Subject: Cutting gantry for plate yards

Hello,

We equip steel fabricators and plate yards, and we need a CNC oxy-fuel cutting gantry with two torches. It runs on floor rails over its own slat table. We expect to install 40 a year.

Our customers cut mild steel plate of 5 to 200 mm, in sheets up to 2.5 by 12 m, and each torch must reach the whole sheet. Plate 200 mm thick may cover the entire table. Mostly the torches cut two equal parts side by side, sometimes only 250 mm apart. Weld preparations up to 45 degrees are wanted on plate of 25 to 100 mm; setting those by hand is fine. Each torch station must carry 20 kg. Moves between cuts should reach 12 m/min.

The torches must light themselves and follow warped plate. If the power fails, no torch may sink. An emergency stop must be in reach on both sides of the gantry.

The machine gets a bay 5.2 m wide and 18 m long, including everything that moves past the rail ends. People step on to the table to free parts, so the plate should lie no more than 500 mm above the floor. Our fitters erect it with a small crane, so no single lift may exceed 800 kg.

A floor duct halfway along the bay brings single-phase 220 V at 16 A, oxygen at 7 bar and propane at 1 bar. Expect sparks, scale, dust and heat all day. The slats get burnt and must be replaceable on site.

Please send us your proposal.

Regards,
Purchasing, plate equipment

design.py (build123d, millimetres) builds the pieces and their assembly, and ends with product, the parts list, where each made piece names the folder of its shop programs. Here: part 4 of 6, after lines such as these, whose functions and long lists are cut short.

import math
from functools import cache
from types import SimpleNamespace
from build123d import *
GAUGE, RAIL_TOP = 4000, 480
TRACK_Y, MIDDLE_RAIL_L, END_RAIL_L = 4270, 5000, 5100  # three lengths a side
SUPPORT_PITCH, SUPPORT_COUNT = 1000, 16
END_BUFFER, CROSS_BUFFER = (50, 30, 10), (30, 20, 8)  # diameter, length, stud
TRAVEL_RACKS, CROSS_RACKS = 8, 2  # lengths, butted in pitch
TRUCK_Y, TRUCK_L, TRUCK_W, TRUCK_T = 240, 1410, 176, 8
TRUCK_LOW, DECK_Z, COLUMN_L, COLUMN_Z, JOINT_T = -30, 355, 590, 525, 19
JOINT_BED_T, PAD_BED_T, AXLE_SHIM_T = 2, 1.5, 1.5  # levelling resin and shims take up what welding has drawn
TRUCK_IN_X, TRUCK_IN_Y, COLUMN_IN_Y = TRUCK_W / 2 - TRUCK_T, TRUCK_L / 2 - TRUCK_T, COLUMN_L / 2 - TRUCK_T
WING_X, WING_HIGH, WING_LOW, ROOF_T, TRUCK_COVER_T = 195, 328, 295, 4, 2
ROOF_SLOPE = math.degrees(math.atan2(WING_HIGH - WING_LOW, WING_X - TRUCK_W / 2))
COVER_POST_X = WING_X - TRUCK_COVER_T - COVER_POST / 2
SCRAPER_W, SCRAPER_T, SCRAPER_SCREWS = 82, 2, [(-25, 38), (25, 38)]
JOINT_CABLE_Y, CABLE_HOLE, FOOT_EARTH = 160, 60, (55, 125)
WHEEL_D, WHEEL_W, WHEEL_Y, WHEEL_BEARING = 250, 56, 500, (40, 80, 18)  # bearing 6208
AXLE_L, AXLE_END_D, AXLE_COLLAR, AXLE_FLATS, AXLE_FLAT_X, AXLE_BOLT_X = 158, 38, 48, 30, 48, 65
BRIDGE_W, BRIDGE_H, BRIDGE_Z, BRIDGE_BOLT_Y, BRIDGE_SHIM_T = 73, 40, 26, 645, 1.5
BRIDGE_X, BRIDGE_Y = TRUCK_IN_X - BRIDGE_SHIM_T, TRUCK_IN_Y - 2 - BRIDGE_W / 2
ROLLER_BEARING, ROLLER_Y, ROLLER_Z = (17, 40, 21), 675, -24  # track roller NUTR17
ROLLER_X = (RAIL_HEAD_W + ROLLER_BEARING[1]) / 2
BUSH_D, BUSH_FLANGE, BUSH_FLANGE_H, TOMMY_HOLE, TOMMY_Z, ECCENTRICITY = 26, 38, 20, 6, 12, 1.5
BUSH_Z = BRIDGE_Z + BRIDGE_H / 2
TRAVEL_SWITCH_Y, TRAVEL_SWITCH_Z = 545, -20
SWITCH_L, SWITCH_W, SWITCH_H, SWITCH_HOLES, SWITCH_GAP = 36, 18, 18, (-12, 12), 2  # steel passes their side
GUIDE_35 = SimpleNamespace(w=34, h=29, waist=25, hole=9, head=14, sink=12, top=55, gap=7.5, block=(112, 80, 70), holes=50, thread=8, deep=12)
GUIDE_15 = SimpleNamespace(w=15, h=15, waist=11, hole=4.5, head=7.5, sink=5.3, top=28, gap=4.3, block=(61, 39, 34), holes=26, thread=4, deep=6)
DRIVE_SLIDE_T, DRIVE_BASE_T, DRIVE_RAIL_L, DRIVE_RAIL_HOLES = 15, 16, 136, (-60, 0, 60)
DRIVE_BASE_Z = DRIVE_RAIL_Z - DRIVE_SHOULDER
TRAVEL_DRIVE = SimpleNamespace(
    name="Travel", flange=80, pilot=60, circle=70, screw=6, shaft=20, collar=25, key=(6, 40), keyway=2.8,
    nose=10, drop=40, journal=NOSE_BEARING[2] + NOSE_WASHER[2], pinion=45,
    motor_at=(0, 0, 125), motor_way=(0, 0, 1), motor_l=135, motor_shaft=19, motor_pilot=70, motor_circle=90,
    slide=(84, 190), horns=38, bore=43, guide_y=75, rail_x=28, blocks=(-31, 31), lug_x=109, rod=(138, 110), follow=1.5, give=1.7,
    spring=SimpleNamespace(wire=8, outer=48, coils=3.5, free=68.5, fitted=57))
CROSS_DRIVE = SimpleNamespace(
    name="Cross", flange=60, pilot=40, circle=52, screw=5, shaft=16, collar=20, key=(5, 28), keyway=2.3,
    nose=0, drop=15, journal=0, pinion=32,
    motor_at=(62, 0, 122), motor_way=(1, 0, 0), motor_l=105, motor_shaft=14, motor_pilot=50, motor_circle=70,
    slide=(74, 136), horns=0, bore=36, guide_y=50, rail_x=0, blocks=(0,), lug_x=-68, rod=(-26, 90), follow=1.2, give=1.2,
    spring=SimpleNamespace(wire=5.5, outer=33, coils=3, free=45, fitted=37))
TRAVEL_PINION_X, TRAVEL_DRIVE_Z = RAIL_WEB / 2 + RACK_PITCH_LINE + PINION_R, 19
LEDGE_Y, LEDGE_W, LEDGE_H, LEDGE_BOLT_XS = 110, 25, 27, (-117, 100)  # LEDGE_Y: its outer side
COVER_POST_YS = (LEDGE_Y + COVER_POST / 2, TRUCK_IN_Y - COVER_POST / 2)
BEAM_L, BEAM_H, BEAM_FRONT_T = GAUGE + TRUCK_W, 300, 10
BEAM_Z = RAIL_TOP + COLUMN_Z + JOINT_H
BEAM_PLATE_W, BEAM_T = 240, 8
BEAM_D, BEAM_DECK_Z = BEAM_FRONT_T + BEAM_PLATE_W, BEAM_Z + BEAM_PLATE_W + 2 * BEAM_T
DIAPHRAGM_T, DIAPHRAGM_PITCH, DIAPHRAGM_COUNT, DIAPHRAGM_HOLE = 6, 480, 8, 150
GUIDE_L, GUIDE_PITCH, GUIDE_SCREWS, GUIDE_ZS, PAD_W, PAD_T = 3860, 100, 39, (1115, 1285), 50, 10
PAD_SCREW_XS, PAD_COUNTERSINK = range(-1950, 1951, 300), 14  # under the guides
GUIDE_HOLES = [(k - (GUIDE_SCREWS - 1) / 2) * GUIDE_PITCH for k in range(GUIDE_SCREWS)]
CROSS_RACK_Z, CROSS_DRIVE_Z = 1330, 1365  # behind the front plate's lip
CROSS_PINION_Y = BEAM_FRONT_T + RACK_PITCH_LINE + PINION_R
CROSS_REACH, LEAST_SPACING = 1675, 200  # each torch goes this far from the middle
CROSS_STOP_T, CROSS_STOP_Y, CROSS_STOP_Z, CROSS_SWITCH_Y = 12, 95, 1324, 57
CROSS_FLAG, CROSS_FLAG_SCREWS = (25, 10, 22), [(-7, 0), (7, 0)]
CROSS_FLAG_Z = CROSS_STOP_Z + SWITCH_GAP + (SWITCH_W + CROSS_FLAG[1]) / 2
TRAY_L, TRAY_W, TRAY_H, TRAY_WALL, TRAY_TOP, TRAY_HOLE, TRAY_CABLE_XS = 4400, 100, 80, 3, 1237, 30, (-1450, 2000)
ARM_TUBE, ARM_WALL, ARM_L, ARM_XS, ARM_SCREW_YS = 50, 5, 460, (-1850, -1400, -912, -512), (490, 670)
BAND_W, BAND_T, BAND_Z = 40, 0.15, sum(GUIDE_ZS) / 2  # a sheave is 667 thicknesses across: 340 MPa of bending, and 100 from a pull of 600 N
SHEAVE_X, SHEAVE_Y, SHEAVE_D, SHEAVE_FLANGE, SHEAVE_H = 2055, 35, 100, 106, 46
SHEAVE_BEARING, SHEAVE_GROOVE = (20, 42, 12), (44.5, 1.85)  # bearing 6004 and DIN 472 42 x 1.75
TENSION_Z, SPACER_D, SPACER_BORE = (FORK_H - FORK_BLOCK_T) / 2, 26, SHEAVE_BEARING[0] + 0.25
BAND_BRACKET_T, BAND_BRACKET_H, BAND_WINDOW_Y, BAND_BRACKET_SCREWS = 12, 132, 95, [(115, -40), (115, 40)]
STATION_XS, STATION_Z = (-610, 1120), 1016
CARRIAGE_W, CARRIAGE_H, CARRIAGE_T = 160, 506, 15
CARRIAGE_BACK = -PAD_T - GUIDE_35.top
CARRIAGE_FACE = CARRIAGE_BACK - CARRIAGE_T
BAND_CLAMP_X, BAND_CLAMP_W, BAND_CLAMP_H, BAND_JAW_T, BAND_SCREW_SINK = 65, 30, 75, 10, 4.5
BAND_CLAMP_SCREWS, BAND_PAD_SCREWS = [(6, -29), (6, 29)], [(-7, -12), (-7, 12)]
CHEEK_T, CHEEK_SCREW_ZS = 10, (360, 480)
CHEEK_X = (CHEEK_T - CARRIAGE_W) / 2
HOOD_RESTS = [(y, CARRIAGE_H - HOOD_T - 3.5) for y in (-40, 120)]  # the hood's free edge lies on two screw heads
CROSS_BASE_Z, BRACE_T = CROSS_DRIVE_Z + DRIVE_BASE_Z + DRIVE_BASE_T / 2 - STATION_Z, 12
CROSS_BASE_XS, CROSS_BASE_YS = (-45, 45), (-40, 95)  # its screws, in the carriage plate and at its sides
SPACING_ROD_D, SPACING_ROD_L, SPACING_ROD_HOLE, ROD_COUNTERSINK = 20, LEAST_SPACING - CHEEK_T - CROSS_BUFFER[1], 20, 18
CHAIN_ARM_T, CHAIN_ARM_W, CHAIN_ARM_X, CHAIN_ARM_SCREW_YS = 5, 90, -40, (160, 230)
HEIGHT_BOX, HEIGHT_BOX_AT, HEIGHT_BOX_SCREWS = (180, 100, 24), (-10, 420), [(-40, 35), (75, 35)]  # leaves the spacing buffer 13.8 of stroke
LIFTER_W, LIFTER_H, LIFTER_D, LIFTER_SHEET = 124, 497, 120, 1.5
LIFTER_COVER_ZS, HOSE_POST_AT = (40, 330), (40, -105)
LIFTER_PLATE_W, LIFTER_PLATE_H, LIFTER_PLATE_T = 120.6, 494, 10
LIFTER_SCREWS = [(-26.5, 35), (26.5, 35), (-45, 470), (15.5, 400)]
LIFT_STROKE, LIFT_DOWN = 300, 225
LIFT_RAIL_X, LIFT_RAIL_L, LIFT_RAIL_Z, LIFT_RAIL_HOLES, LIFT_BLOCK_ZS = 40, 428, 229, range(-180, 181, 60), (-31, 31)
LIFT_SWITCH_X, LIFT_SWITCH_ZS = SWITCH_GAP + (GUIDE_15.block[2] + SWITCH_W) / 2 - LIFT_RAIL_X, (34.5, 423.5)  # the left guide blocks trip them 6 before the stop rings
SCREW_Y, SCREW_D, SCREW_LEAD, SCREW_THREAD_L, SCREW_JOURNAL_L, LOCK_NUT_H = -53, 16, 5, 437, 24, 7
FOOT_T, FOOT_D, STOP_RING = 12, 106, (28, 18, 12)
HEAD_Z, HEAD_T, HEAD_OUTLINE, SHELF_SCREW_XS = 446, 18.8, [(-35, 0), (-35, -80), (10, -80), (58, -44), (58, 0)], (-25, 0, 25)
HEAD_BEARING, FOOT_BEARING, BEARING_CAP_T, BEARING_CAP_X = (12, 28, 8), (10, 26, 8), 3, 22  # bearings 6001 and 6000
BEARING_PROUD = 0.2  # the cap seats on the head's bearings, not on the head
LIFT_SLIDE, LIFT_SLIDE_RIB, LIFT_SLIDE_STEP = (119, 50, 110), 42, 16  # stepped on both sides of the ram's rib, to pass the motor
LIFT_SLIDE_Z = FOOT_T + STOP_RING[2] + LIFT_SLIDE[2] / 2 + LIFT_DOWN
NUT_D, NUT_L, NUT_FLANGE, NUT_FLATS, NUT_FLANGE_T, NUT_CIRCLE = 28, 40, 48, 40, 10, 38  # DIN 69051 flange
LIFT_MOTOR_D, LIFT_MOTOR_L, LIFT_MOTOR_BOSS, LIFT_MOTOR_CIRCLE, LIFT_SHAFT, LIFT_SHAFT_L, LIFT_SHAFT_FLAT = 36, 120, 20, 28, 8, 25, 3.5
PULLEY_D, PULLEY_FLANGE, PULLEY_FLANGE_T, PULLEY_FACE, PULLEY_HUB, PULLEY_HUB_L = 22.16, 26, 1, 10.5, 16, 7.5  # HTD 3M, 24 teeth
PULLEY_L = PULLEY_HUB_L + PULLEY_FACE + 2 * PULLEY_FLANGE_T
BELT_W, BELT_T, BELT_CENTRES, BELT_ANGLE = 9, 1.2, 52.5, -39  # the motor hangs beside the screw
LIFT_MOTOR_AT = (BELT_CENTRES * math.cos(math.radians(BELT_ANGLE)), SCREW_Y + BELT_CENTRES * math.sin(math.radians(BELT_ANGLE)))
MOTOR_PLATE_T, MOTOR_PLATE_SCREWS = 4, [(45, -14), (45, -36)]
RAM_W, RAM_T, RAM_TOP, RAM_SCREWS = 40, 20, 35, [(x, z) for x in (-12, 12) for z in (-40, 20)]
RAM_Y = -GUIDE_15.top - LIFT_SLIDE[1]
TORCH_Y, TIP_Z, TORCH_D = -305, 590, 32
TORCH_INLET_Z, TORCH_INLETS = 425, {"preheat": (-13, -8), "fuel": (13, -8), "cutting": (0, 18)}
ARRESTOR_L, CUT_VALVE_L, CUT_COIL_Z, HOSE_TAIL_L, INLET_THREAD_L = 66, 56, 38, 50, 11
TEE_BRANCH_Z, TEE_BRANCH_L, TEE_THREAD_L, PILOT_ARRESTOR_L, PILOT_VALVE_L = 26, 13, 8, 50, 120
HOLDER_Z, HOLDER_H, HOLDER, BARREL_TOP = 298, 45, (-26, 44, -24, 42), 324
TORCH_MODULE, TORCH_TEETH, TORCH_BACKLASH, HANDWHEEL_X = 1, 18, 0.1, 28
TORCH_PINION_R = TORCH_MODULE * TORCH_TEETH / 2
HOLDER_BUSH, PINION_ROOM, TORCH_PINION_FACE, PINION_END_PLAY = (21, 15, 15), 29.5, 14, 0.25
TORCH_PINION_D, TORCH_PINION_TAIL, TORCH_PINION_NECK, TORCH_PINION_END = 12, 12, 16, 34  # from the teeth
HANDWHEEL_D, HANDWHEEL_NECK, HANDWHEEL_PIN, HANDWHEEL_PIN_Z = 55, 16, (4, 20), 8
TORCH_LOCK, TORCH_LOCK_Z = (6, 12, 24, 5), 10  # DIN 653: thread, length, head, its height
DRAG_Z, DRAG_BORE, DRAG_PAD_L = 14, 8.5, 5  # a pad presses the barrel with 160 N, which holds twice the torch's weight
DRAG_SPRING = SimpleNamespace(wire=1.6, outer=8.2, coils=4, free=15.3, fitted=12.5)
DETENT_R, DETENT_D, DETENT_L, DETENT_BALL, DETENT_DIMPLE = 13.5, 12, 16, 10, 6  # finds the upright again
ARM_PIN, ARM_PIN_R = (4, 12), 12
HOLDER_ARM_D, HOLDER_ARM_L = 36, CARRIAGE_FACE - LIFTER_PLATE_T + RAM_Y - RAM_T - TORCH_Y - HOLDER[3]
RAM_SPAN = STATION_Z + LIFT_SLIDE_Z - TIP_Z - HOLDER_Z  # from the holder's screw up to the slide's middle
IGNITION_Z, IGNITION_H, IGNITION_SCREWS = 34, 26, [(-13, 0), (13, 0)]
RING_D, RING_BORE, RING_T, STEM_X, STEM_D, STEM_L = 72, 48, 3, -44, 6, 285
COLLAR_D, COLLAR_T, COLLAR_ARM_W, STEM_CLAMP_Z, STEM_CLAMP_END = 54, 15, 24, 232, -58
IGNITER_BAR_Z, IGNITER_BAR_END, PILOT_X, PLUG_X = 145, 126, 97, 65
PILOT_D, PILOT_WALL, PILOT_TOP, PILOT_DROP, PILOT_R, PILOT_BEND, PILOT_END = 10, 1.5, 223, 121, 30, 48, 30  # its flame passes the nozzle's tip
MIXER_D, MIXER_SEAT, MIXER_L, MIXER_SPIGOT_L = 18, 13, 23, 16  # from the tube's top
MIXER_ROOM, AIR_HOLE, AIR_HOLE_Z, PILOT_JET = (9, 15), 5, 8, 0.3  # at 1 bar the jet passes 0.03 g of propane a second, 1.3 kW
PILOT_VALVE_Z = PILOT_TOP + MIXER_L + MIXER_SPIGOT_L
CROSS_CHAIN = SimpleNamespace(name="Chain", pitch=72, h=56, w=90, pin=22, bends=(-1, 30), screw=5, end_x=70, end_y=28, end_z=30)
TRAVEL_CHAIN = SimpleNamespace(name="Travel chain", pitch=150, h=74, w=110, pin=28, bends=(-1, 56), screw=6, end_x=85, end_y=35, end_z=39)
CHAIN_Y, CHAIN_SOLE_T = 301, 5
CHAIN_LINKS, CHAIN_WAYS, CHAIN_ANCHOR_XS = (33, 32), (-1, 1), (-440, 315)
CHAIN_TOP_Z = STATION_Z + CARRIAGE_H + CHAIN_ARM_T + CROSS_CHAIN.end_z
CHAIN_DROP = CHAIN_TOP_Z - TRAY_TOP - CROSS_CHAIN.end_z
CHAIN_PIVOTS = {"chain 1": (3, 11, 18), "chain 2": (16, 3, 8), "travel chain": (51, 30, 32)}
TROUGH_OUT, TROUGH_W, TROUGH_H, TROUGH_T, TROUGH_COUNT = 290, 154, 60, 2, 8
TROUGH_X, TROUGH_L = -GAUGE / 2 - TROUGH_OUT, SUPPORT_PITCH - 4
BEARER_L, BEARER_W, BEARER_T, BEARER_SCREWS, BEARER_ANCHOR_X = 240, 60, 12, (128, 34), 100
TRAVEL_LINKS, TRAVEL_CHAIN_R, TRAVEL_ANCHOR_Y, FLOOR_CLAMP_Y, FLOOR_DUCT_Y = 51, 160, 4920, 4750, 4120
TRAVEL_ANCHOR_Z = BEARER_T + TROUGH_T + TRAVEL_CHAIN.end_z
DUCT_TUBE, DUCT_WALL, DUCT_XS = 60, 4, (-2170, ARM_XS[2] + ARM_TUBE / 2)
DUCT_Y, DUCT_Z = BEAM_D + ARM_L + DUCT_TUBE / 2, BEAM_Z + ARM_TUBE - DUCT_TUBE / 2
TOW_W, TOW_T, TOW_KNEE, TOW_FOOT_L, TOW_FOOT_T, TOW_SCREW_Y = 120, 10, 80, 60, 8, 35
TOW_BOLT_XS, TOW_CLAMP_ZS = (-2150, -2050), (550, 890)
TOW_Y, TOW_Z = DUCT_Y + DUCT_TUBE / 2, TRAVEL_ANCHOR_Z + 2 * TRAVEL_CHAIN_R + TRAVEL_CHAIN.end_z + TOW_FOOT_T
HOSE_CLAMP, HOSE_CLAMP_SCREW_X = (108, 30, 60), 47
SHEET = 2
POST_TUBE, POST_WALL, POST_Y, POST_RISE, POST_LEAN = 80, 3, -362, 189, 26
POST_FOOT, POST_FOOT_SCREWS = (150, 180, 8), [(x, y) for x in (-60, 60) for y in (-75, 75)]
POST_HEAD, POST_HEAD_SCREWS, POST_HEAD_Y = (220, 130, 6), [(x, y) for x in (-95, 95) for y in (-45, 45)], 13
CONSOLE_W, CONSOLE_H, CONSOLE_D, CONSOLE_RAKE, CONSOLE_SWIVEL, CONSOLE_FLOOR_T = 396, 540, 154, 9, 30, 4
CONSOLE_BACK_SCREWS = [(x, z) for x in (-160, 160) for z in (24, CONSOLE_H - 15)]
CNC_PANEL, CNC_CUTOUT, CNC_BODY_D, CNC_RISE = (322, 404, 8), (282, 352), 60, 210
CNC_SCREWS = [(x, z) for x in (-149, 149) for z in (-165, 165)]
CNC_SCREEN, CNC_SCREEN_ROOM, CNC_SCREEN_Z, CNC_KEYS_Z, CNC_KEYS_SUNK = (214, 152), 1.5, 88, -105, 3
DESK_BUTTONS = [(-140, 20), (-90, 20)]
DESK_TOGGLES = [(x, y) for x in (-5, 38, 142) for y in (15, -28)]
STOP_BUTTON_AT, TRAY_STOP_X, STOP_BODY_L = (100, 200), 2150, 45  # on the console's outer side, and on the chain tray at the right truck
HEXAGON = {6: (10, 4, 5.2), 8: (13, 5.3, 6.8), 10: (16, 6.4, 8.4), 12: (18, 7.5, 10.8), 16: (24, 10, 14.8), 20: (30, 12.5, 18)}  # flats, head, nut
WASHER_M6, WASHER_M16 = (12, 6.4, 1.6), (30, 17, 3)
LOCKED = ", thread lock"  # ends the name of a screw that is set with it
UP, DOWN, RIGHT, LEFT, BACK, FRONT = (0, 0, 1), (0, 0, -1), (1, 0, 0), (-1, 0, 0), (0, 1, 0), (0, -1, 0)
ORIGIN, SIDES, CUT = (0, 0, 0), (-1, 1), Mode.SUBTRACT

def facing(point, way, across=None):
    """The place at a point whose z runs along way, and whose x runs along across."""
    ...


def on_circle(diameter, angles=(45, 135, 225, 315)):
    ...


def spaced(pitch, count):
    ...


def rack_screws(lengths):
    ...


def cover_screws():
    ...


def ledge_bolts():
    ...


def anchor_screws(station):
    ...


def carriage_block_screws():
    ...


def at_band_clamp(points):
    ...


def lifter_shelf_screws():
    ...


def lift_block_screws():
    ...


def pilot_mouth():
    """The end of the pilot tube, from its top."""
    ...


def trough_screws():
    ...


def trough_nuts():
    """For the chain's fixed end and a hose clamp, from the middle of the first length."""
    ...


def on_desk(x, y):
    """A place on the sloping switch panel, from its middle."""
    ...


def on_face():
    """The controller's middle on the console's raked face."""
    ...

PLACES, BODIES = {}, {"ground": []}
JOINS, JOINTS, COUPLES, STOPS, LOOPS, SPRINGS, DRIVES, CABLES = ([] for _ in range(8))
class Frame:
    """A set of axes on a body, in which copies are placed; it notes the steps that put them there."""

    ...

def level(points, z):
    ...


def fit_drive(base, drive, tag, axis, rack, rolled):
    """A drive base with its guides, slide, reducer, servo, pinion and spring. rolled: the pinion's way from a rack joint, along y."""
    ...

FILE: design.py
def weld_truck(truck, console):
    def side_plate(frame, piece, s):
        plate = frame.put(piece, facing((s * (TRUCK_IN_X + TRUCK_T / 2) - TRUCK_T / 2, 0, 0), RIGHT))
        seats = [Pos(s * AXLE_BOLT_X, k * WHEEL_Y, (WHEEL_D + AXLE_FLATS) / 2 + AXLE_SHIM_T) for k in SIDES]
        frame.put_all("Axle block", seats, (-s, 0, 0), weld=[plate])
        return plate

    outer_half = truck.aside()
    inner, outer = side_plate(truck, "Truck inner side", -1), side_plate(outer_half, "Truck outer side", 1)
    shelf = Pos(TRAVEL_PINION_X, 0, TRAVEL_DRIVE_Z + DRIVE_BASE_Z + DRIVE_BASE_T)
    ledges = truck.put_all("Drive ledge", [shelf * Pos(0, s * (LEDGE_Y - LEDGE_W / 2)) for s in SIDES], RIGHT, weld=[inner, outer])
    truck.take(outer_half, outer, RIGHT)
    ends, walls = [], []
    for s, ledge in zip(SIDES, ledges):
        ends.append(truck.put("Truck end", facing((0, s * (TRUCK_IN_Y + TRUCK_T / 2) + TRUCK_T / 2, 0), FRONT), (0, s, 0), weld=[inner, outer]))
        deck = "Console deck" if console and s > 0 else "Truck deck"
        deck = truck.put(deck, Pos(0, s * (TRUCK_IN_Y + COLUMN_IN_Y) / 2, DECK_Z - TRUCK_T), weld=[inner, outer, ends[-1]])
        wall = facing((0, s * COLUMN_IN_Y, (DECK_Z + COLUMN_Z) / 2), (0, s, 0))
        walls.append(truck.put("Column end", wall, (0, s, 0), weld=[inner, outer, deck]))
        for y, carrier in zip(COVER_POST_YS, (ledge, ends[-1])):
            truck.put("Cover post", Pos(COVER_POST_X, s * y, TRUCK_LOW), RIGHT, weld=[carrier])
    truck.put("Truck roof", Pos(TRUCK_W / 2, 0, WING_HIGH) * Rot(0, ROOF_SLOPE, 0), RIGHT, weld=[outer, *ends])
    return truck.put("Column cap", Pos(0, 0, COLUMN_Z), weld=[inner, outer, *walls])


def fit_wheel(truck, y, body, rail):
    pair = WHEEL_BEARING[2]
    wheel_set = truck.aside(facing((0, y, WHEEL_D / 2), RIGHT))
    turning = wheel_set.at(body=body)
    wheel = turning.put("Wheel")
    for z in (-pair, 0):
        _, outer = wheel_set.bearing("Wheel bearing", Pos(0, 0, z), truck.body, body, UP)
        JOINS.append([outer, wheel, "press"])
    turning.put("Wheel circlip", Pos(0, 0, pair), snap=[wheel])
    axle = wheel_set.put("Wheel axle", way=DOWN)
    wheel_set.put("Axle circlip", Pos(0, 0, pair), snap=[axle])
    wheel_set.put_all("Axle shim", [facing((0, AXLE_FLATS / 2, s * AXLE_BOLT_X), BACK, UP) for s in SIDES], BACK)
    truck.take(wheel_set, f"{body} set", DOWN, 300)
    truck.fasten("Cap screw M12x50", [(s * AXLE_BOLT_X, y, (WHEEL_D - AXLE_FLATS) / 2) for s in SIDES], DOWN)
    wheel_set.joint(body, "hinge", body, ORIGIN, UP)
    COUPLES.append({"follows": body, "drive": "travel", "between": [wheel, rail], "friction": True})


def fit_side_rollers(end, tag, guides):
    """The bridge in the +y end of a truck, with a roller at each side of the rail's head.

    The left truck guides: its inner rollers are the datum, and the outer ones are set to the rail from behind the cover.
    The right truck floats with the gauge: its eccentrics are turned fully out, 1.5 clear of each flank.
    """
    bridge = end.aside()
    bridge.put("Roller bridge", Pos(0, BRIDGE_Y, BRIDGE_Z))
    for s in SIDES:
        inboard = abs(end.point(s * ROLLER_X, 0)[0]) < GAUGE / 2
        body = f"{tag} {'inner' if inboard else 'outer'} roller"
        bush = bridge.at(Pos(s * ROLLER_X, ROLLER_Y) * Rot(0, 0, 0 if guides else 90 * s))
        bush.put("Eccentric bush", Pos(0, 0, BUSH_Z))
        stud = bush.at(Pos(0, -ECCENTRICITY))
        stud.bearing("Side roller", Pos(0, 0, ROLLER_Z), end.body, body, DOWN)
        stud.put("Roller stud", Pos(0, 0, ROLLER_Z), DOWN)
        stud.put("Washer M16", Pos(0, 0, BUSH_Z + BUSH_FLANGE_H))
        stud.fasten("Nut M16", [(0, 0, BUSH_Z + BUSH_FLANGE_H + WASHER_M16[2])], UP)
        bridge.fasten("Set screw M10x16", [(s * (ROLLER_X + BUSH_D / 2 - 0.02 + 16), ROLLER_Y, BRIDGE_Z)], (s, 0, 0))
        stud.joint(body, "hinge", body, (0, 0, ROLLER_Z + ROLLER_BEARING[2] / 2), UP)
    end.take(bridge, f"{tag} rollers", DOWN)
    for s in SIDES:
        end.put("Bridge shim", facing((s * BRIDGE_X, BRIDGE_BOLT_Y, BRIDGE_Z), (s, 0, 0)), DOWN)
        end.fasten("Hex bolt M20x30" + LOCKED, [(s * TRUCK_W / 2, BRIDGE_BOLT_Y, BRIDGE_Z)], (s, 0, 0))


def build_truck(truck, tag, rail, rack):
    """Gives the column's cap, the end plates and the servo."""
    cap = weld_truck(truck, console=tag == "left")
    ends = [name for name in BODIES[truck.body] if name.startswith("Truck end")][-2:]
    for s in SIDES:
        end = truck.at(Rot(0, 0, 90 - 90 * s))
        corner = f"{tag} {'rear' if end.way(BACK)[1] > 0 else 'front'}"
        fit_wheel(truck, s * WHEEL_Y, f"{corner} wheel", rail)
        fit_side_rollers(end, corner, guides=tag == "left")
        end.put("Rail scraper", Pos(0, TRUCK_L / 2) * Rot(0, 0, 180), BACK)
        end.put_all("Washer M6", [facing((x, TRUCK_L / 2 + SCRAPER_T, z), BACK) for x, z in SCRAPER_SCREWS], BACK)
        end.fasten("Cap screw M6x10" + LOCKED, [(x, TRUCK_L / 2 + SCRAPER_T + WASHER_M6[2], z) for x, z in SCRAPER_SCREWS], BACK)
        if tag == "left":
            truck.put("Limit switch", facing((-TRUCK_IN_X, s * TRAVEL_SWITCH_Y, TRAVEL_SWITCH_Z), RIGHT), DOWN)
            truck.fasten("Cap screw M4x16", [(-TRUCK_W / 2, s * TRAVEL_SWITCH_Y + y, TRAVEL_SWITCH_Z) for y in SWITCH_HOLES], LEFT)
    rolled = (TRUCK_Y - TRACK_Y) * truck.way(BACK)[1]
    drive = truck.aside(Pos(TRAVEL_PINION_X, 0, TRAVEL_DRIVE_Z))
    servo = fit_drive(drive, TRAVEL_DRIVE, tag, "travel", rack, rolled)
    truck.take(drive, f"{tag} drive", [(45, 0, 0), (0, 0, -20), (300, 0, 0)])
    truck.fasten("Cap screw M10x35" + LOCKED, [(TRAVEL_PINION_X + x, y, TRAVEL_DRIVE_Z + DRIVE_BASE_Z) for x, y in ledge_bolts()], DOWN)
    door = truck.at(facing((WING_X - TRUCK_COVER_T, 0, TRUCK_LOW), RIGHT))
    door.put("Truck cover")
    door.fasten("Button screw M6x12", level(cover_screws(), TRUCK_COVER_T), UP)
    return cap, ends, servo


def cross_stop(s):
    """A stop's outer face, looking toward the carriages."""
    tab = s * CROSS_REACH + CHEEK_X + s * CHEEK_T / 2
    return facing((tab + s * (CROSS_BUFFER[1] + CROSS_STOP_T), CROSS_STOP_Y, CROSS_STOP_Z), (-s, 0, 0))


def weld_beam(beam):
    y, z = BEAM_FRONT_T + BEAM_PLATE_W / 2, BEAM_Z + BEAM_T + BEAM_PLATE_W / 2
    floor = beam.put("Beam plate", Pos(0, y, BEAM_Z))
    rear = beam.put("Beam plate", facing((0, BEAM_D, z), FRONT), weld=[floor])
    left = beam.put("Beam front", facing((0, 0, BEAM_Z), BACK, LEFT), FRONT, weld=[floor])
    fronts = [left, beam.put("Beam front", facing((0, BEAM_FRONT_T, BEAM_Z), FRONT), FRONT, weld=[floor, left])]
    ends, feet = [], []
    for s, front in zip(SIDES, fronts):
        ribs = [facing((x, y - BEAM_T / 2, z), RIGHT) for x in spaced(DIAPHRAGM_PITCH, DIAPHRAGM_COUNT) if s * x > 0]
        beam.put_all("Beam rib", ribs, travel=300, weld=[floor, rear, front])
        ends.append(beam.put("Beam end", facing((s * (BEAM_L - BEAM_T) / 2 - BEAM_T / 2, 0, BAND_Z), RIGHT), (s, 0, 0), weld=[floor, rear, front]))
    deck = beam.put("Beam plate", Pos(0, y, BEAM_DECK_Z - BEAM_T), weld=[rear, *fronts, *ends])
    for s, front in zip(SIDES, fronts):
        foot = beam.put("Beam foot", Pos(s * GAUGE / 2, TRUCK_Y, BEAM_Z - JOINT_T), DOWN, weld=[floor, front])
        feet.append(foot)
        beam.put("Beam gusset", facing((s * GAUGE / 2 - BEAM_T / 2, BEAM_D, BEAM_Z), RIGHT), BACK, weld=[foot, rear])
        beam.put("Cross stop", facing((cross_stop(s) * Pos(0, 0, CROSS_STOP_T * (s > 0))).position, RIGHT), weld=[deck])
    arms = beam.put_all("Outrigger", [facing((x, BEAM_D, BEAM_Z + ARM_TUBE / 2), BACK) for x in ARM_XS], BACK, weld=[rear])
    tray = beam.put("Chain tray", facing((0, BEAM_D + TRAY_W / 2, TRAY_TOP - TRAY_H / 2), RIGHT), BACK, weld=[rear])
    duct = beam.put("Supply duct", facing((DUCT_XS[0], DUCT_Y, DUCT_Z), RIGHT), BACK, weld=arms[:3])
    for x, arm in zip(ARM_XS, arms):
        beam.put_all("Rivet nut M8", [facing((x, y, BEAM_Z + ARM_TUBE), DOWN) for y in ARM_SCREW_YS], crimp=[arm])
    beam.put_all("Rivet nut M5", [facing(point, DOWN) for station in (0, 1) for point in anchor_screws(station)], crimp=[tray])
    beam.put_all("Rivet nut M8", [facing((x, TOW_Y, DUCT_Z), FRONT) for x in TOW_BOLT_XS], BACK, crimp=[duct])
    beam.put_all("Tray grommet", [facing((x, BEAM_D + TRAY_W, TRAY_TOP - TRAY_H / 2), FRONT) for x in TRAY_CABLE_XS], BACK, 30)
    for s, x in zip(SIDES, DUCT_XS):
        beam.put("Duct guard", facing((x, DUCT_Y, DUCT_Z), (s, 0, 0)), (s, 0, 0), 30, press=[duct])
    for s, foot in zip(SIDES, feet):
        beam.put("Cable bush", Pos(s * GAUGE / 2, TRUCK_Y + JOINT_CABLE_Y, BEAM_Z), press=[foot])
    beam.put("Washer M6", Pos(FOOT_EARTH[0] - GAUGE / 2, TRUCK_Y + FOOT_EARTH[1], BEAM_Z))
    beam.fasten("Cap screw M6x20", [(FOOT_EARTH[0] - GAUGE / 2, TRUCK_Y + FOOT_EARTH[1], BEAM_Z + WASHER_M6[2])], UP)  # the gantry's earth
    # Both ground pads are clamped to one straight setting bar and pressed into steel-filled epoxy on the stress-relieved beam; once it has cured, the beam is tapped through them and they are screwed down
    for z in GUIDE_ZS:
        bed = beam.put("Pad bedding", facing((0, 0, z), FRONT), FRONT, glue=fronts)
        beam.put("Guide pad", facing((0, 0, z), FRONT), FRONT, glue=[bed])
        beam.fasten("Countersunk screw M6x20", [(x, (PAD_COUNTERSINK - 2.24 * 6) / 2 - PAD_T, z) for x in PAD_SCREW_XS], FRONT)


def dress_beam(beam):
    """Guides, rack, buffers, limit switches and the second stop button. Gives the rack and the buffers."""
    for z in GUIDE_ZS:
        blocks = {beam.copy("Cross guide block", facing((x, -PAD_T, z), FRONT), body): (x, 0, z) for x, body in zip(STATION_XS, CARRIAGES)}
        beam.step([beam.copy("Cross rail", facing((0, -PAD_T, z), FRONT)), *blocks], FRONT)
        beam.fasten_rail("Cap screw M8x25", [(x, GUIDE_35.sink - GUIDE_35.h - PAD_T, z) for x in GUIDE_HOLES], FRONT, blocks, (130, 0, 0))
    rack, buffers = beam.put("Cross rack", Pos(0, BEAM_FRONT_T, CROSS_RACK_Z) * Rot(0, 0, 90)), []
    beam.fasten("Button screw M8x20", [(x, 0, CROSS_RACK_Z) for x in rack_screws(CROSS_RACKS)], FRONT)
    for s in SIDES:
        stop = beam.at(cross_stop(s))
        buffers.append(stop.put("Cross buffer", Pos(0, 0, CROSS_STOP_T), travel=30))
        stop.put("Limit switch", Pos(CROSS_SWITCH_Y - CROSS_STOP_Y, 0, CROSS_STOP_T), travel=30)
        stop.fasten("Cap screw M4x20", [(CROSS_SWITCH_Y - CROSS_STOP_Y + y, 0) for y in SWITCH_HOLES], DOWN)
    wall = beam.at(facing((TRAY_STOP_X, BEAM_D + TRAY_W, TRAY_TOP - TRAY_H / 2), BACK))
    wall.put("Emergency stop button")
    wall.put("Button nut", facing((0, 0, -TRAY_WALL), DOWN), [(0, 0, -STOP_BODY_L), (100, 0, 0)])
    return rack, buffers


def fit_sheave(gantry, s, body):
    """The sheave in the end s of the beam; the left one is the right one turned over."""
    end, pair = gantry.at(Pos(0, 0, BAND_Z) * Rot(0, 90 - 90 * s, 0)), SHEAVE_BEARING[2]
    fork = end.aside(Pos(SHEAVE_X, SHEAVE_Y))
    turning = fork.at(body=body)
    sheave = turning.put("Band sheave")
    for z in (-pair, 0):
        _, outer = fork.bearing("Sheave bearing", Pos(0, 0, z), gantry.body, body, UP)
        JOINS.append([outer, sheave, "press"])
    turning.put("Sheave circlip", Pos(0, 0, pair), snap=[sheave])
    fork.put("Sheave axle")
    for k in SIDES:
        fork.put("Sheave spacer", facing((0, 0, k * pair), (0, 0, k)), (0, 0, k))
        fork.put("Sheave block", Pos(0, 0, k * TENSION_Z), (0, 0, k))
    fork.fasten("Threaded rod M8x65" + LOCKED, [(SHEAVE_BEARING[0] / 2 + 65, 0, k * TENSION_Z) for k in SIDES], RIGHT)
    fork.fasten("Nut M8", [(BEAM_L / 2 - SHEAVE_X - HEXAGON[8][2], 0, k * TENSION_Z) for k in SIDES], RIGHT)
    fork.joint(body, "hinge", body, ORIGIN, (0, 0, s))
    end.take(fork, f"{body} fork", RIGHT)
    end.put("Band bracket", facing((BEAM_L / 2, 0, 0), RIGHT), RIGHT)
    end.fasten("Cap screw M8x20", [(BEAM_L / 2 + BAND_BRACKET_T, y, z) for y, z in BAND_BRACKET_SCREWS], RIGHT)
    end.fasten("Nut M8", [(BEAM_L / 2 + BAND_BRACKET_T, SHEAVE_Y, k * TENSION_Z) for k in SIDES], RIGHT)
    return sheave


def build_carriage(station, number, rack):
    """Plate, cheek and band clamp; the master takes the cross drive. Gives the cheek, and the master's servo or the follower's buffer."""
    carriage = station.aside()
    plate = carriage.at(facing((0, CARRIAGE_BACK, 0), FRONT))
    plate.put("Carriage plate")
    cheek = carriage.put("Carriage cheek", facing((-CARRIAGE_W / 2, 0, 0), RIGHT), BACK)
    plate.fasten("Cap screw M5x25", [(CHEEK_X, z, CARRIAGE_T) for z in CHEEK_SCREW_ZS], UP)
    box = carriage.at(facing((-CARRIAGE_W / 2 - HEIGHT_BOX[2], *HEIGHT_BOX_AT), RIGHT))
    box.put("Height controller", way=DOWN)
    box.fasten("Cap screw M4x20", level(HEIGHT_BOX_SCREWS, HEIGHT_BOX[2] / 2), DOWN)
    outward = SIDES[number - 1]
    flag = carriage.at(facing((CHEEK_X + outward * CHEEK_T / 2, CROSS_SWITCH_Y, CROSS_FLAG_Z - STATION_Z), (outward, 0, 0)))
    flag.put("Cross flag")
    flag.fasten("Cap screw M4x20", level(CROSS_FLAG_SCREWS, -CHEEK_T), DOWN)
    station.take(carriage, f"carriage {number}", UP, 350)
    station.fasten("Cap screw M8x16", [(x, CARRIAGE_FACE + 8.5, z) for x, z in carriage_block_screws()], FRONT)
    station.put("Band pad", facing((BAND_CLAMP_X, CARRIAGE_BACK, BAND_Z - STATION_Z), BACK), RIGHT)
    station.fasten("Cap screw M5x20", [(x, CARRIAGE_FACE + 5.5, z) for x, z in at_band_clamp(BAND_PAD_SCREWS)], FRONT)

    def tie_cheek():
        station.fasten("Cap screw M6x20", [(x, CARRIAGE_FACE + 6.5, CROSS_BASE_Z) for x in CROSS_BASE_XS], FRONT)
        station.fasten("Cap screw M6x20", [(-CARRIAGE_W / 2, CROSS_BASE_YS[1], CROSS_BASE_Z)], LEFT)

    if number == 2:
        station.put("Cheek brace", Pos(0, 0, CROSS_BASE_Z - BRACE_T / 2), RIGHT)
        tie_cheek()
        rod = station.at(facing((-CARRIAGE_W / 2, CROSS_STOP_Y, CROSS_STOP_Z - STATION_Z), LEFT))
        rod.put("Spacing rod")
        rod.fasten("Countersunk screw M8x20", [(0, 0, -CHEEK_T)], DOWN)
        return cheek, rod.put("Cross buffer", Pos(0, 0, SPACING_ROD_L), travel=30)
    drive = station.aside(Pos(0, CROSS_PINION_Y, CROSS_DRIVE_Z - STATION_Z) * Rot(0, 0, 90))
    servo = fit_drive(drive, CROSS_DRIVE, "cross", "cross", rack, -STATION_XS[0])
    station.take(drive, "cross drive", UP, 250)
    tie_cheek()
    station.fasten("Cap screw M4x10", [(CHEEK_T - CARRIAGE_W / 2, y, z) for y, z in HOOD_RESTS], RIGHT)
    station.put("Drive hood", way=RIGHT, travel=200)
    station.fasten("Button screw M4x8", [(CARRIAGE_W / 2, y, CROSS_BASE_Z) for y in CROSS_BASE_YS], RIGHT)
    return cheek, servo


def fit_lift_drive(lifter, number, screw_body):
    """The motor hangs from the head and turns the screw by a toothed belt. Gives the motor."""
    shaft_body, face, seat_z = f"lift shaft {number}", HEAD_Z + HEAD_T, FOOT_T + SCREW_THREAD_L + SCREW_JOURNAL_L
    drive = lifter.aside(Pos(0, 0, face))
    drive.put("Lift motor plate")
    hanging = drive.at(facing(LIFT_MOTOR_AT, DOWN))
    motor = hanging.step([hanging.copy("Lift motor"), hanging.copy("Lift motor shaft", body=shaft_body)], UP)
    hanging.fasten("Cap screw M3x10", level(on_circle(LIFT_MOTOR_CIRCLE), -MOTOR_PLATE_T), DOWN)
    hanging.joint(shaft_body, "hinge", shaft_body, ORIGIN, DOWN)
    lifter.take(drive, f"lift motor {number}", UP, 160)
    lifter.fasten("Cap screw M5x16", level(MOTOR_PLATE_SCREWS, face + MOTOR_PLATE_T), UP)
    pulleys = []
    for point, body in ((LIFT_MOTOR_AT, shaft_body), ((0, SCREW_Y), screw_body)):
        hub = lifter.at(Pos(*point, seat_z), body)
        pulleys.append(hub.put("Lift pulley"))
        hub.fasten("Set screw M4x5", [(LIFT_SHAFT_FLAT + 5, 0, PULLEY_HUB_L / 2)], RIGHT)
    belt = lifter.copy("Lift belt", Pos(0, SCREW_Y, seat_z + (PULLEY_HUB_L + PULLEY_L) / 2) * Rot(0, 0, BELT_ANGLE))
    lifter.steps.append({"put": [belt], "in_place": "threaded"})
    COUPLES.append({"follows": shaft_body, "drive": screw_body, "between": pulleys, "belt": belt})
    return motor

def build_lifter(station, number):
    ram_body, screw_body, lift = f"ram {number}", f"screw {number}", f"lift {number}"
    lifter = station.aside(Pos(0, CARRIAGE_FACE - LIFTER_PLATE_T))
    back, ram = lifter.at(facing(ORIGIN, FRONT)), lifter.at(body=ram_body)
    back.put("Lifter back", Pos(0, 0, -LIFTER_PLATE_T))
    for x in (-LIFT_RAIL_X, LIFT_RAIL_X):
        blocks = {back.copy("Lift guide block", Pos(x, LIFT_SLIDE_Z + z) * Rot(0, 0, 90), ram_body): (x, LIFT_SLIDE_Z + z) for z in LIFT_BLOCK_ZS}
        back.step([back.copy("Lift rail", Pos(x, LIFT_RAIL_Z) * Rot(0, 0, 90)), *blocks], UP)
        back.fasten_rail("Cap screw M4x16", [(x, LIFT_RAIL_Z + z, GUIDE_15.h - GUIDE_15.sink) for z in LIFT_RAIL_HOLES], UP, blocks, (0, -146, 0))
    back.put_all("Limit switch", [Pos(LIFT_SWITCH_X, z) * Rot(0, 0, 90) for z in LIFT_SWITCH_ZS])
    back.fasten("Cap screw M4x12", [(LIFT_SWITCH_X, z + dz, 4.5 - LIFTER_PLATE_T) for z in LIFT_SWITCH_ZS for dz in SWITCH_HOLES], DOWN)

    # The screw hangs in two bearings of the head; it goes in with its nut, the slide and the foot
    spindle = lifter.aside(Pos(0, SCREW_Y))
    turning, moving = spindle.at(body=screw_body), spindle.at(body=ram_body)
    top, shoulder, flange = HEAD_Z + HEAD_T + BEARING_PROUD, FOOT_T + SCREW_THREAD_L, LIFT_SLIDE_Z + LIFT_SLIDE[2] / 2 - NUT_FLANGE_T
    head = spindle.put("Lifter head", Pos(0, -SCREW_Y, HEAD_Z))
    for z in (shoulder, shoulder + HEAD_BEARING[2]):
        spindle.bearing("Head bearing", Pos(0, 0, z), screw_body, station.body, UP)
    spindle.put("Bearing cap", Pos(0, 0, top))
    spindle.fasten("Cap screw M4x12", [(s * BEARING_CAP_X, 0, top + BEARING_CAP_T) for s in SIDES], UP)
    upper = spindle.put("Stop ring", Pos(0, 0, HEAD_Z - STOP_RING[2]), DOWN, glue=[head])
    screw, nut = spindle.step([turning.copy("Ball screw", Pos(0, 0, FOOT_T)), moving.copy("Ball nut", Pos(0, 0, flange))], DOWN)
    turning.put("Screw lock nut", Pos(0, 0, top))
    slide = moving.put("Lift slide", Pos(0, 0, LIFT_SLIDE_Z), DOWN, 380)
    moving.fasten("Cap screw M5x20", level(on_circle(NUT_CIRCLE), flange + NUT_FLANGE_T), UP)
    base = spindle.aside()
    foot = base.put("Lifter foot", Pos(0, -SCREW_Y))
    inner, _ = base.bearing("Foot bearing", Pos(0, 0, FOOT_T - FOOT_BEARING[2]), screw_body, station.body, UP)
    JOINS.append([inner, screw, "press"])
    lower = base.put("Foot stop ring", Pos(0, 0, FOOT_T), glue=[foot])
    spindle.take(base, f"lifter foot {number}", DOWN)
    lifter.take(spindle, f"spindle {number}", FRONT)
    back.fasten("Cap screw M5x16", level(lifter_shelf_screws(), 5.5 - LIFTER_PLATE_T), DOWN)
    ram.fasten("Cap screw M4x30", [(x, SCREW_Y, LIFT_SLIDE_Z + z) for x, z in lift_block_screws()], FRONT)
    axis, motor = lifter.at(Pos(0, SCREW_Y)), fit_lift_drive(lifter, number, screw_body)

    arm = ram.aside(facing((0, RAM_Y, LIFT_SLIDE_Z - RAM_SPAN), FRONT))
    arm.put("Ram")
    ram.take(arm, f"ram bar {number}", DOWN, 380)
    ram.fasten("Cap screw M5x30", [(x, RAM_Y - RAM_T, LIFT_SLIDE_Z + z) for x, z in RAM_SCREWS], FRONT)
    station.take(lifter, f"lifter {number}", FRONT)
    station.fasten("Cap screw M6x16" + LOCKED, [(x, CARRIAGE_FACE - LIFTER_PLATE_T + 6.5, z) for x, z in LIFTER_SCREWS], FRONT, (0, -LIFTER_D, 0))
    cover = station.aside(Pos(0, CARRIAGE_FACE))
    front = cover.put("Lifter cover")
    cover.put("Clinch stud M6x30", Pos(*HOSE_POST_AT, LIFTER_H - LIFTER_SHEET), [(0, 0, -40), (LIFTER_W, 0, 0)], press=[front])  # a post to tie the hoses to
    for s in SIDES:
        cover.put("Lifter side", facing((s * (LIFTER_W - LIFTER_SHEET) / 2 - LIFTER_SHEET / 2, 0, 0), RIGHT), (s, 0, 0), weld=[front])
    station.take(cover, f"lifter cover {number}", FRONT)
    for s in SIDES:
        station.fasten("Button screw M4x8", [(s * LIFTER_W / 2, CARRIAGE_FACE - LIFTER_PLATE_T / 2, z) for z in LIFTER_COVER_ZS], (s, 0, 0))

    axis.joint(lift, "slide", ram_body, (0, 0, LIFT_SLIDE_Z), UP, range=[-LIFT_DOWN, LIFT_STROKE - LIFT_DOWN])
    axis.joint(screw_body, "hinge", screw_body, (0, 0, top - HEAD_BEARING[2]), UP)
    COUPLES.append({"follows": screw_body, "drive": lift, "ratio": -360 / SCREW_LEAD, "between": [screw, nut], "unit": True})
    STOPS.extend([{"joint": lift, "at": -LIFT_DOWN, "between": [slide, lower]}, {"joint": lift, "at": LIFT_STROKE - LIFT_DOWN, "between": [nut, upper]}])
    DRIVES.append({"joint": lift, "by": motor, "rated": 900, "peak": 1800, "speed": 30, "brake": True})  # 0.8 N m and 360 rpm on a lead of 5


def fit_torch(torch, number):
    ram = torch.at(facing((0, HOLDER[3] + HOLDER_ARM_L, HOLDER_Z), FRONT))
    ram.put("Ignition coil", Pos(0, IGNITION_Z))
    ram.fasten("Cap screw M4x40", [(x, IGNITION_Z + z, 31.5) for x, z in IGNITION_SCREWS], UP)
    ram.put("Arm pin", Pos(0, ARM_PIN_R, -ARM_PIN[1] / 2), press=[f"Ram-{number}"])
    ram.put("Holder arm")
    mount, rack, knob = torch.aside(), f"torch {number}", f"handwheel {number}"
    head = mount.at(body=rack)
    holder = mount.put("Torch holder", Pos(0, 0, HOLDER_Z))
    barrel, _ = head.step([head.copy("Torch"), head.copy("Nozzle")], UP, 350)
    bore = mount.at(facing((HANDWHEEL_X, HOLDER[2] + HOLDER_BUSH[2] + PINION_END_PLAY, HOLDER_Z), FRONT))
    turning = bore.at(body=knob)
    gear = turning.put("Torch pinion")
    bore.put("Holder bush", Pos(0, 0, PINION_END_PLAY), press=[holder])
    turning.put("Handwheel", Pos(0, 0, TORCH_PINION_NECK))
    turning.put("Handwheel pin", facing((-HANDWHEEL_PIN[1] / 2, 0, TORCH_PINION_NECK + HANDWHEEL_PIN_Z), RIGHT), RIGHT, 30, press=[gear])
    lock = mount.put("Torch lock screw", facing((0.02 - TORCH_D / 2 - TORCH_LOCK[1], 0, HOLDER_Z + TORCH_LOCK_Z), LEFT), LEFT, 30)
    drag = mount.at(facing((0, TORCH_D / 2 - 0.02, HOLDER_Z + DRAG_Z), BACK))
    drag.put("Drag pad")
    drag.put("Drag spring", Pos(0, 0, DRAG_PAD_L))
    drag.fasten("Set screw M10x8" + LOCKED, [(0, 0, DRAG_PAD_L + DRAG_SPRING.fitted + 8)], UP)
    mount.put("Ball plunger", facing((0, HOLDER[3], HOLDER_Z - DETENT_R), BACK), BACK, press=[holder])
    head.put("Cutting valve", Pos(*TORCH_INLETS["cutting"], TORCH_INLET_Z))
    for gas, (x, y) in TORCH_INLETS.items():
        z = TORCH_INLET_Z + CUT_VALVE_L * (gas == "cutting")
        head.put("Fuel arrestor" if gas == "fuel" else "Flashback arrestor", Pos(x, y, z))
        head.put("Fuel tee" if gas == "fuel" else "Hose tail", Pos(x, y, z + ARRESTOR_L))
    head.put("Pilot arrestor", Pos(*TORCH_INLETS["fuel"], TORCH_INLET_Z + ARRESTOR_L) * facing((TEE_BRANCH_L, 0, TEE_BRANCH_Z), RIGHT), RIGHT)
    for piece, z in (("Stem clamp", STEM_CLAMP_Z), ("Igniter bar", IGNITER_BAR_Z)):
        head.put(piece, Pos(0, 0, z), DOWN, 270)
        head.fasten("Set screw M6x10", [(0, 0.02 - TORCH_D / 2 - 10, z + COLLAR_T / 2)], FRONT)
    head.put("Spark plug", Pos(PLUG_X, 0, IGNITER_BAR_Z), DOWN)
    pilot = head.aside(Pos(PILOT_X, 0, PILOT_TOP))
    tube = pilot.put("Pilot tube")
    pilot.at(pilot_mouth()).put("Pilot burner", way=DOWN, solder=[tube])  # silver-brazed by torch
    head.take(pilot, tube, DOWN)
    head.fasten("Set screw M6x10", [(PILOT_X, -PILOT_D / 2 - 10, IGNITER_BAR_Z + COLLAR_T / 2)], FRONT)
    mixing = head.aside(Pos(PILOT_X, 0, PILOT_TOP))
    mixer = mixing.put("Pilot mixer")
    mixing.fasten("Pilot jet", [(0, 0, MIXER_ROOM[1])], DOWN)
    mixing.put("Pilot valve", Pos(0, 0, PILOT_VALVE_Z - PILOT_TOP), crimp=[mixer])  # a compression fitting, whose nut closes a ferrule on the spigot
    head.take(mixing, mixer, UP)
    head.fasten("Set screw M4x5", [(PILOT_X, -PILOT_D / 2 - 5, PILOT_TOP - MIXER_SEAT / 2)], FRONT)
    sensor = head.aside()
    stem = sensor.put("Sensor stem", Pos(STEM_X, 0), weld=[sensor.put("Sensor ring")])
    head.take(sensor, stem, DOWN, 300)
    head.fasten("Set screw M4x8", [(STEM_X - STEM_D / 2 - 8, 0, STEM_CLAMP_Z + COLLAR_T / 2)], LEFT)
    torch.take(mount, barrel, FRONT)
    ram.fasten("Cap screw M10x120", [(0, 0, -RAM_T)], DOWN)

    low, high = HOLDER_Z + HOLDER_H / 2 - BARREL_TOP, HOLDER_Z - HOLDER_H / 2 - STEM_CLAMP_Z - COLLAR_T
    torch.joint(rack, "slide", rack, (0, 0, HOLDER_Z), UP, range=[low, high], holds_by=[lock, barrel])
    bore.joint(knob, "hinge", knob, ORIGIN, UP)
    COUPLES.append({"follows": knob, "drive": rack, "ratio": -math.degrees(1 / TORCH_PINION_R), "between": [gear, barrel]})
    STOPS.extend([{"joint": rack, "at": low, "between": [barrel, holder]}, {"joint": rack, "at": high, "between": [f"Stem clamp-{number}", holder]}])


def chain_start(station):
    way = CHAIN_WAYS[station]
    return Pos(STATION_XS[station] + CHAIN_ARM_X + way * CROSS_CHAIN.end_x, CHAIN_Y, CHAIN_TOP_Z) * Rot(0, 0, 90 - 90 * way)


def tow_start():
    return Pos(TROUGH_X, TOW_Y + TOW_SCREW_Y + TRAVEL_CHAIN.end_x, TRAVEL_ANCHOR_Z + 2 * TRAVEL_CHAIN_R) * Rot(0, 0, 90)


def rolled_chain(chain, links, reach, drop):
    """The bend at each pivot: half a turn, spread over the links that bring the end to its bracket, so far on and so far down."""
    first, count = (links + reach / chain.pitch) / 2 - 2, math.pi * drop / 2 / chain.pitch
    for _ in range(60):
        headings = [math.pi * min(max((k + 1 - first) / count, 0), 1) for k in range(links)]
        first += (reach / chain.pitch - sum(map(math.cos, headings))) / 2
        count *= drop / chain.pitch / sum(map(math.sin, headings))
    return [math.degrees(b - a) for a, b in zip([0, *headings], [*headings, math.pi])]


def chain_angles(station, moved=0):
    return rolled_chain(CROSS_CHAIN, CHAIN_LINKS[station], CHAIN_WAYS[station] * (CHAIN_ANCHOR_XS[station] - chain_start(station).position.X - moved), CHAIN_DROP)


def travel_chain_angles(moved=0):
    return rolled_chain(TRAVEL_CHAIN, TRAVEL_LINKS, TRAVEL_ANCHOR_Y - tow_start().position.Y - moved, 2 * TRAVEL_CHAIN_R)


def link_turns(tag, now, drawn):
    follow = CHAIN_PIVOTS[tag]
    return {f"{tag} link {k + (k < follow[0])}": round(now[k] - drawn[k], 3) for k in range(len(now)) if k not in follow}


def cross_chain_turns(moved, stations=(0, 1)):
    return {name: turn for k in stations for name, turn in link_turns(f"chain {k + 1}", chain_angles(k, moved), chain_angles(k)).items()}


def travel_chain_turns(moved):
    return link_turns("travel chain", travel_chain_angles(moved), travel_chain_angles())


def lay_links(start, chain, tag, angles, anchor):
    """From the moving end's pivot to the fixed end's. Gives the frames of the links and of the fixed end."""
    frames, closing = [start], CHAIN_PIVOTS[tag][0]
    for k, angle in enumerate(angles[:-1]):
        link = frames[k].at(Pos(chain.pitch * (k > 0), 0) * Rot(0, angle, 0), f"{tag} link {k + 1}")
        link.steps.append({"put": [link.copy(f"{chain.name} link")], "in_place": "opened"})  # its cheeks spring over the last link's pins
        frames.append(link)
    anchor.steps.append({"put": [anchor.copy(f"{chain.name} fixed end")], "in_place": "opened"})
    anchor.fasten(f"Cap screw M{chain.screw}x16", [(chain.end_x, s * chain.end_y, CHAIN_SOLE_T - chain.end_z) for s in SIDES], UP)
    frames.append(anchor)
    for k in (*range(closing), *range(len(angles) - 1, closing, -1)):  # each end bracket carries the links up to the closing pivot
        on, moves, axis = (frames[k], frames[k + 1], BACK) if k < closing else (frames[k + 1], frames[k], FRONT)
        Frame(on.body).joint(moves.body, "hinge", moves.body, frames[k + 1].point(*ORIGIN), start.way(axis), range=[round(limit - angles[k], 1) for limit in chain.bends], limp=True)
    LOOPS.append({"between": [frames[closing].body, frames[closing + 1].body], "at": frames[closing + 1].point(*ORIGIN), "axis": [abs(c) for c in start.way(BACK)]})
    return frames[1:]


def fit_moving_end(start, chain):
    start.put(f"{chain.name} moving end")
    start.fasten(f"Cap screw M{chain.screw}x{2 * chain.screw}", [(-chain.end_x, s * chain.end_y, CHAIN_SOLE_T - chain.end_z) for s in SIDES], UP)


def fit_chain(gantry, station):
    """Gives the frames of the links, from the carriage to the tray."""
    start = gantry.at(chain_start(station), CARRIAGES[station])
    arm = gantry.at(Pos(STATION_XS[station], 0, STATION_Z + CARRIAGE_H), start.body)
    arm.put("Chain arm", Pos(CHAIN_ARM_X, CHAIN_Y))
    arm.fasten("Cap screw M5x16", [(CHEEK_X, y, CHAIN_ARM_T) for y in CHAIN_ARM_SCREW_YS], UP)
    fit_moving_end(start, CROSS_CHAIN)
    anchor = gantry.at(Pos(CHAIN_ANCHOR_XS[station], CHAIN_Y, CHAIN_TOP_Z - CHAIN_DROP) * Rot(0, 0, 90 + 90 * CHAIN_WAYS[station]))
    return lay_links(start, CROSS_CHAIN, f"chain {station + 1}", chain_angles(station), anchor)


def fit_hose_clamp(seat_frame):
    seat_frame.put("Hose clamp")
    seat_frame.fasten("Cap screw M6x70", [(s * HOSE_CLAMP_SCREW_X, 0, HOSE_CLAMP[2]) for s in SIDES], UP)


def fit_travel_chain(ground, gantry):
    """Trough, tow arm and chain of the long axis. Gives the frames of the links, from the gantry to the trough."""
    ground.put_all("Trough bearer", [Pos(TROUGH_X, TRACK_Y + k * SUPPORT_PITCH) for k in range(TROUGH_COUNT + 1)])
    for k in range(TROUGH_COUNT):
        length = ground.at(Pos(TROUGH_X, TRACK_Y + (k + 0.5) * SUPPORT_PITCH, BEARER_T))
        if k:
            length.put("Trough")
        else:
            bench = length.aside()
            bench.clinch(6, bench.put("Trough"), trough_nuts(), DOWN)
            length.take(bench, "first trough", UP)
        length.fasten("Button screw M6x12", level(trough_screws(), TROUGH_T), UP)
    fit_hose_clamp(ground.at(Pos(TROUGH_X, FLOOR_CLAMP_Y, BEARER_T + TROUGH_T)))
    tow = gantry.aside(Pos(TROUGH_X, TOW_Y, TOW_Z))
    tow.put("Tow arm", facing((0, TOW_T, 0), FRONT), weld=[tow.put("Tow foot")])
    gantry.take(tow, "tow arm", BACK)
    gantry.fasten("Cap screw M8x25", [(x, TOW_Y + TOW_T, DUCT_Z) for x in TOW_BOLT_XS], BACK)
    for z in TOW_CLAMP_ZS:
        fit_hose_clamp(gantry.at(facing((TROUGH_X, TOW_Y, z), FRONT)))
    start = gantry.at(tow_start())
    fit_moving_end(start.at(Rot(180, 0, 0)), TRAVEL_CHAIN)
    return lay_links(start, TRAVEL_CHAIN, "travel chain", travel_chain_angles(), ground.at(Pos(TROUGH_X, TRAVEL_ANCHOR_Y, TRAVEL_ANCHOR_Z) * Rot(0, 0, -90)))


def fit_console(gantry):
    """Gives the console's frame."""
    foot, lean = gantry.at(Pos(-GAUGE / 2, POST_Y, RAIL_TOP + DECK_Z)), math.tan(math.radians(POST_LEAN))
    top = Pos(0, -POST_RISE * lean, POST_FOOT[2] + POST_RISE) * Rot(0, 0, CONSOLE_SWIVEL)
    stand = foot.aside()
    post = stand.put("Console post", Pos(0, 0, POST_FOOT[2]) * Rot(POST_LEAN, 0, 0), weld=[stand.put("Post foot")])
    stand.put("Post head", top, weld=[post])
    foot.take(stand, "console stand", UP)
    foot.fasten("Hex bolt M8x16", level(POST_FOOT_SCREWS, POST_FOOT[2]), UP)

    console = foot.aside(top * Pos(0, -POST_HEAD_Y, POST_HEAD[2]))
    front = console.put("Console front")
    floor = console.put("Console floor", way=DOWN, weld=[front])
    console.clinch(4, front, [(x, CONSOLE_D - 2 * SHEET, z) for x, z in CONSOLE_BACK_SCREWS[1::2]], FRONT)
    console.clinch(4, floor, [(x, CONSOLE_D - SHEET - CONSOLE_FLOOR_T, z) for x, z in CONSOLE_BACK_SCREWS[::2]], FRONT)
    console.clinch(6, floor, [(x, POST_HEAD_Y + y, CONSOLE_FLOOR_T) for x, y in POST_HEAD_SCREWS], UP)
    console.put("Console outer side", facing((-CONSOLE_W / 2 - SHEET, 0, 0), RIGHT), LEFT, weld=[front, floor])
    console.put("Console inner side", facing((CONSOLE_W / 2, 0, 0), RIGHT), RIGHT, weld=[front, floor])
    cnc = console.at(on_face())
    cnc.step([cnc.copy("CNC controller"), cnc.copy("CNC screen", Pos(0, CNC_SCREEN_Z, CNC_PANEL[2])), cnc.copy("CNC keypad", Pos(0, CNC_KEYS_Z, CNC_PANEL[2] - CNC_KEYS_SUNK))], UP)
    cnc.fasten("Button screw M4x8", level(CNC_SCREWS, -SHEET), DOWN, (0, 0, -CONSOLE_D))
    desk = console.at(on_desk(0, 0))
    desk.put_all("Push button", [Pos(*point) for point in DESK_BUTTONS], travel=60)
    desk.put_all("Button nut", [facing(point, DOWN) for point in level(DESK_BUTTONS, -SHEET)], DOWN, 40)
    desk.put_all("Toggle switch", [Pos(*point) for point in DESK_TOGGLES], [(0, 0, -30), (0, 90, 0), (0, 180, -90)])
    desk.put_all("Toggle nut", [Pos(*point) for point in DESK_TOGGLES], travel=40)
    wall = console.at(facing((-CONSOLE_W / 2 - SHEET, *STOP_BUTTON_AT), LEFT))
    wall.put("Emergency stop button")
    wall.put("Button nut", facing((0, 0, -SHEET), DOWN), DOWN, 60)
    console.put("Console back", facing((0, CONSOLE_D, 0), FRONT), BACK)
    console.fasten("Button screw M4x8", [(x, CONSOLE_D, z) for x, z in CONSOLE_BACK_SCREWS], BACK)
    foot.take(console, "console", UP)
    foot.at(top).fasten("Cap screw M6x16" + LOCKED, POST_HEAD_SCREWS, DOWN)
    return console
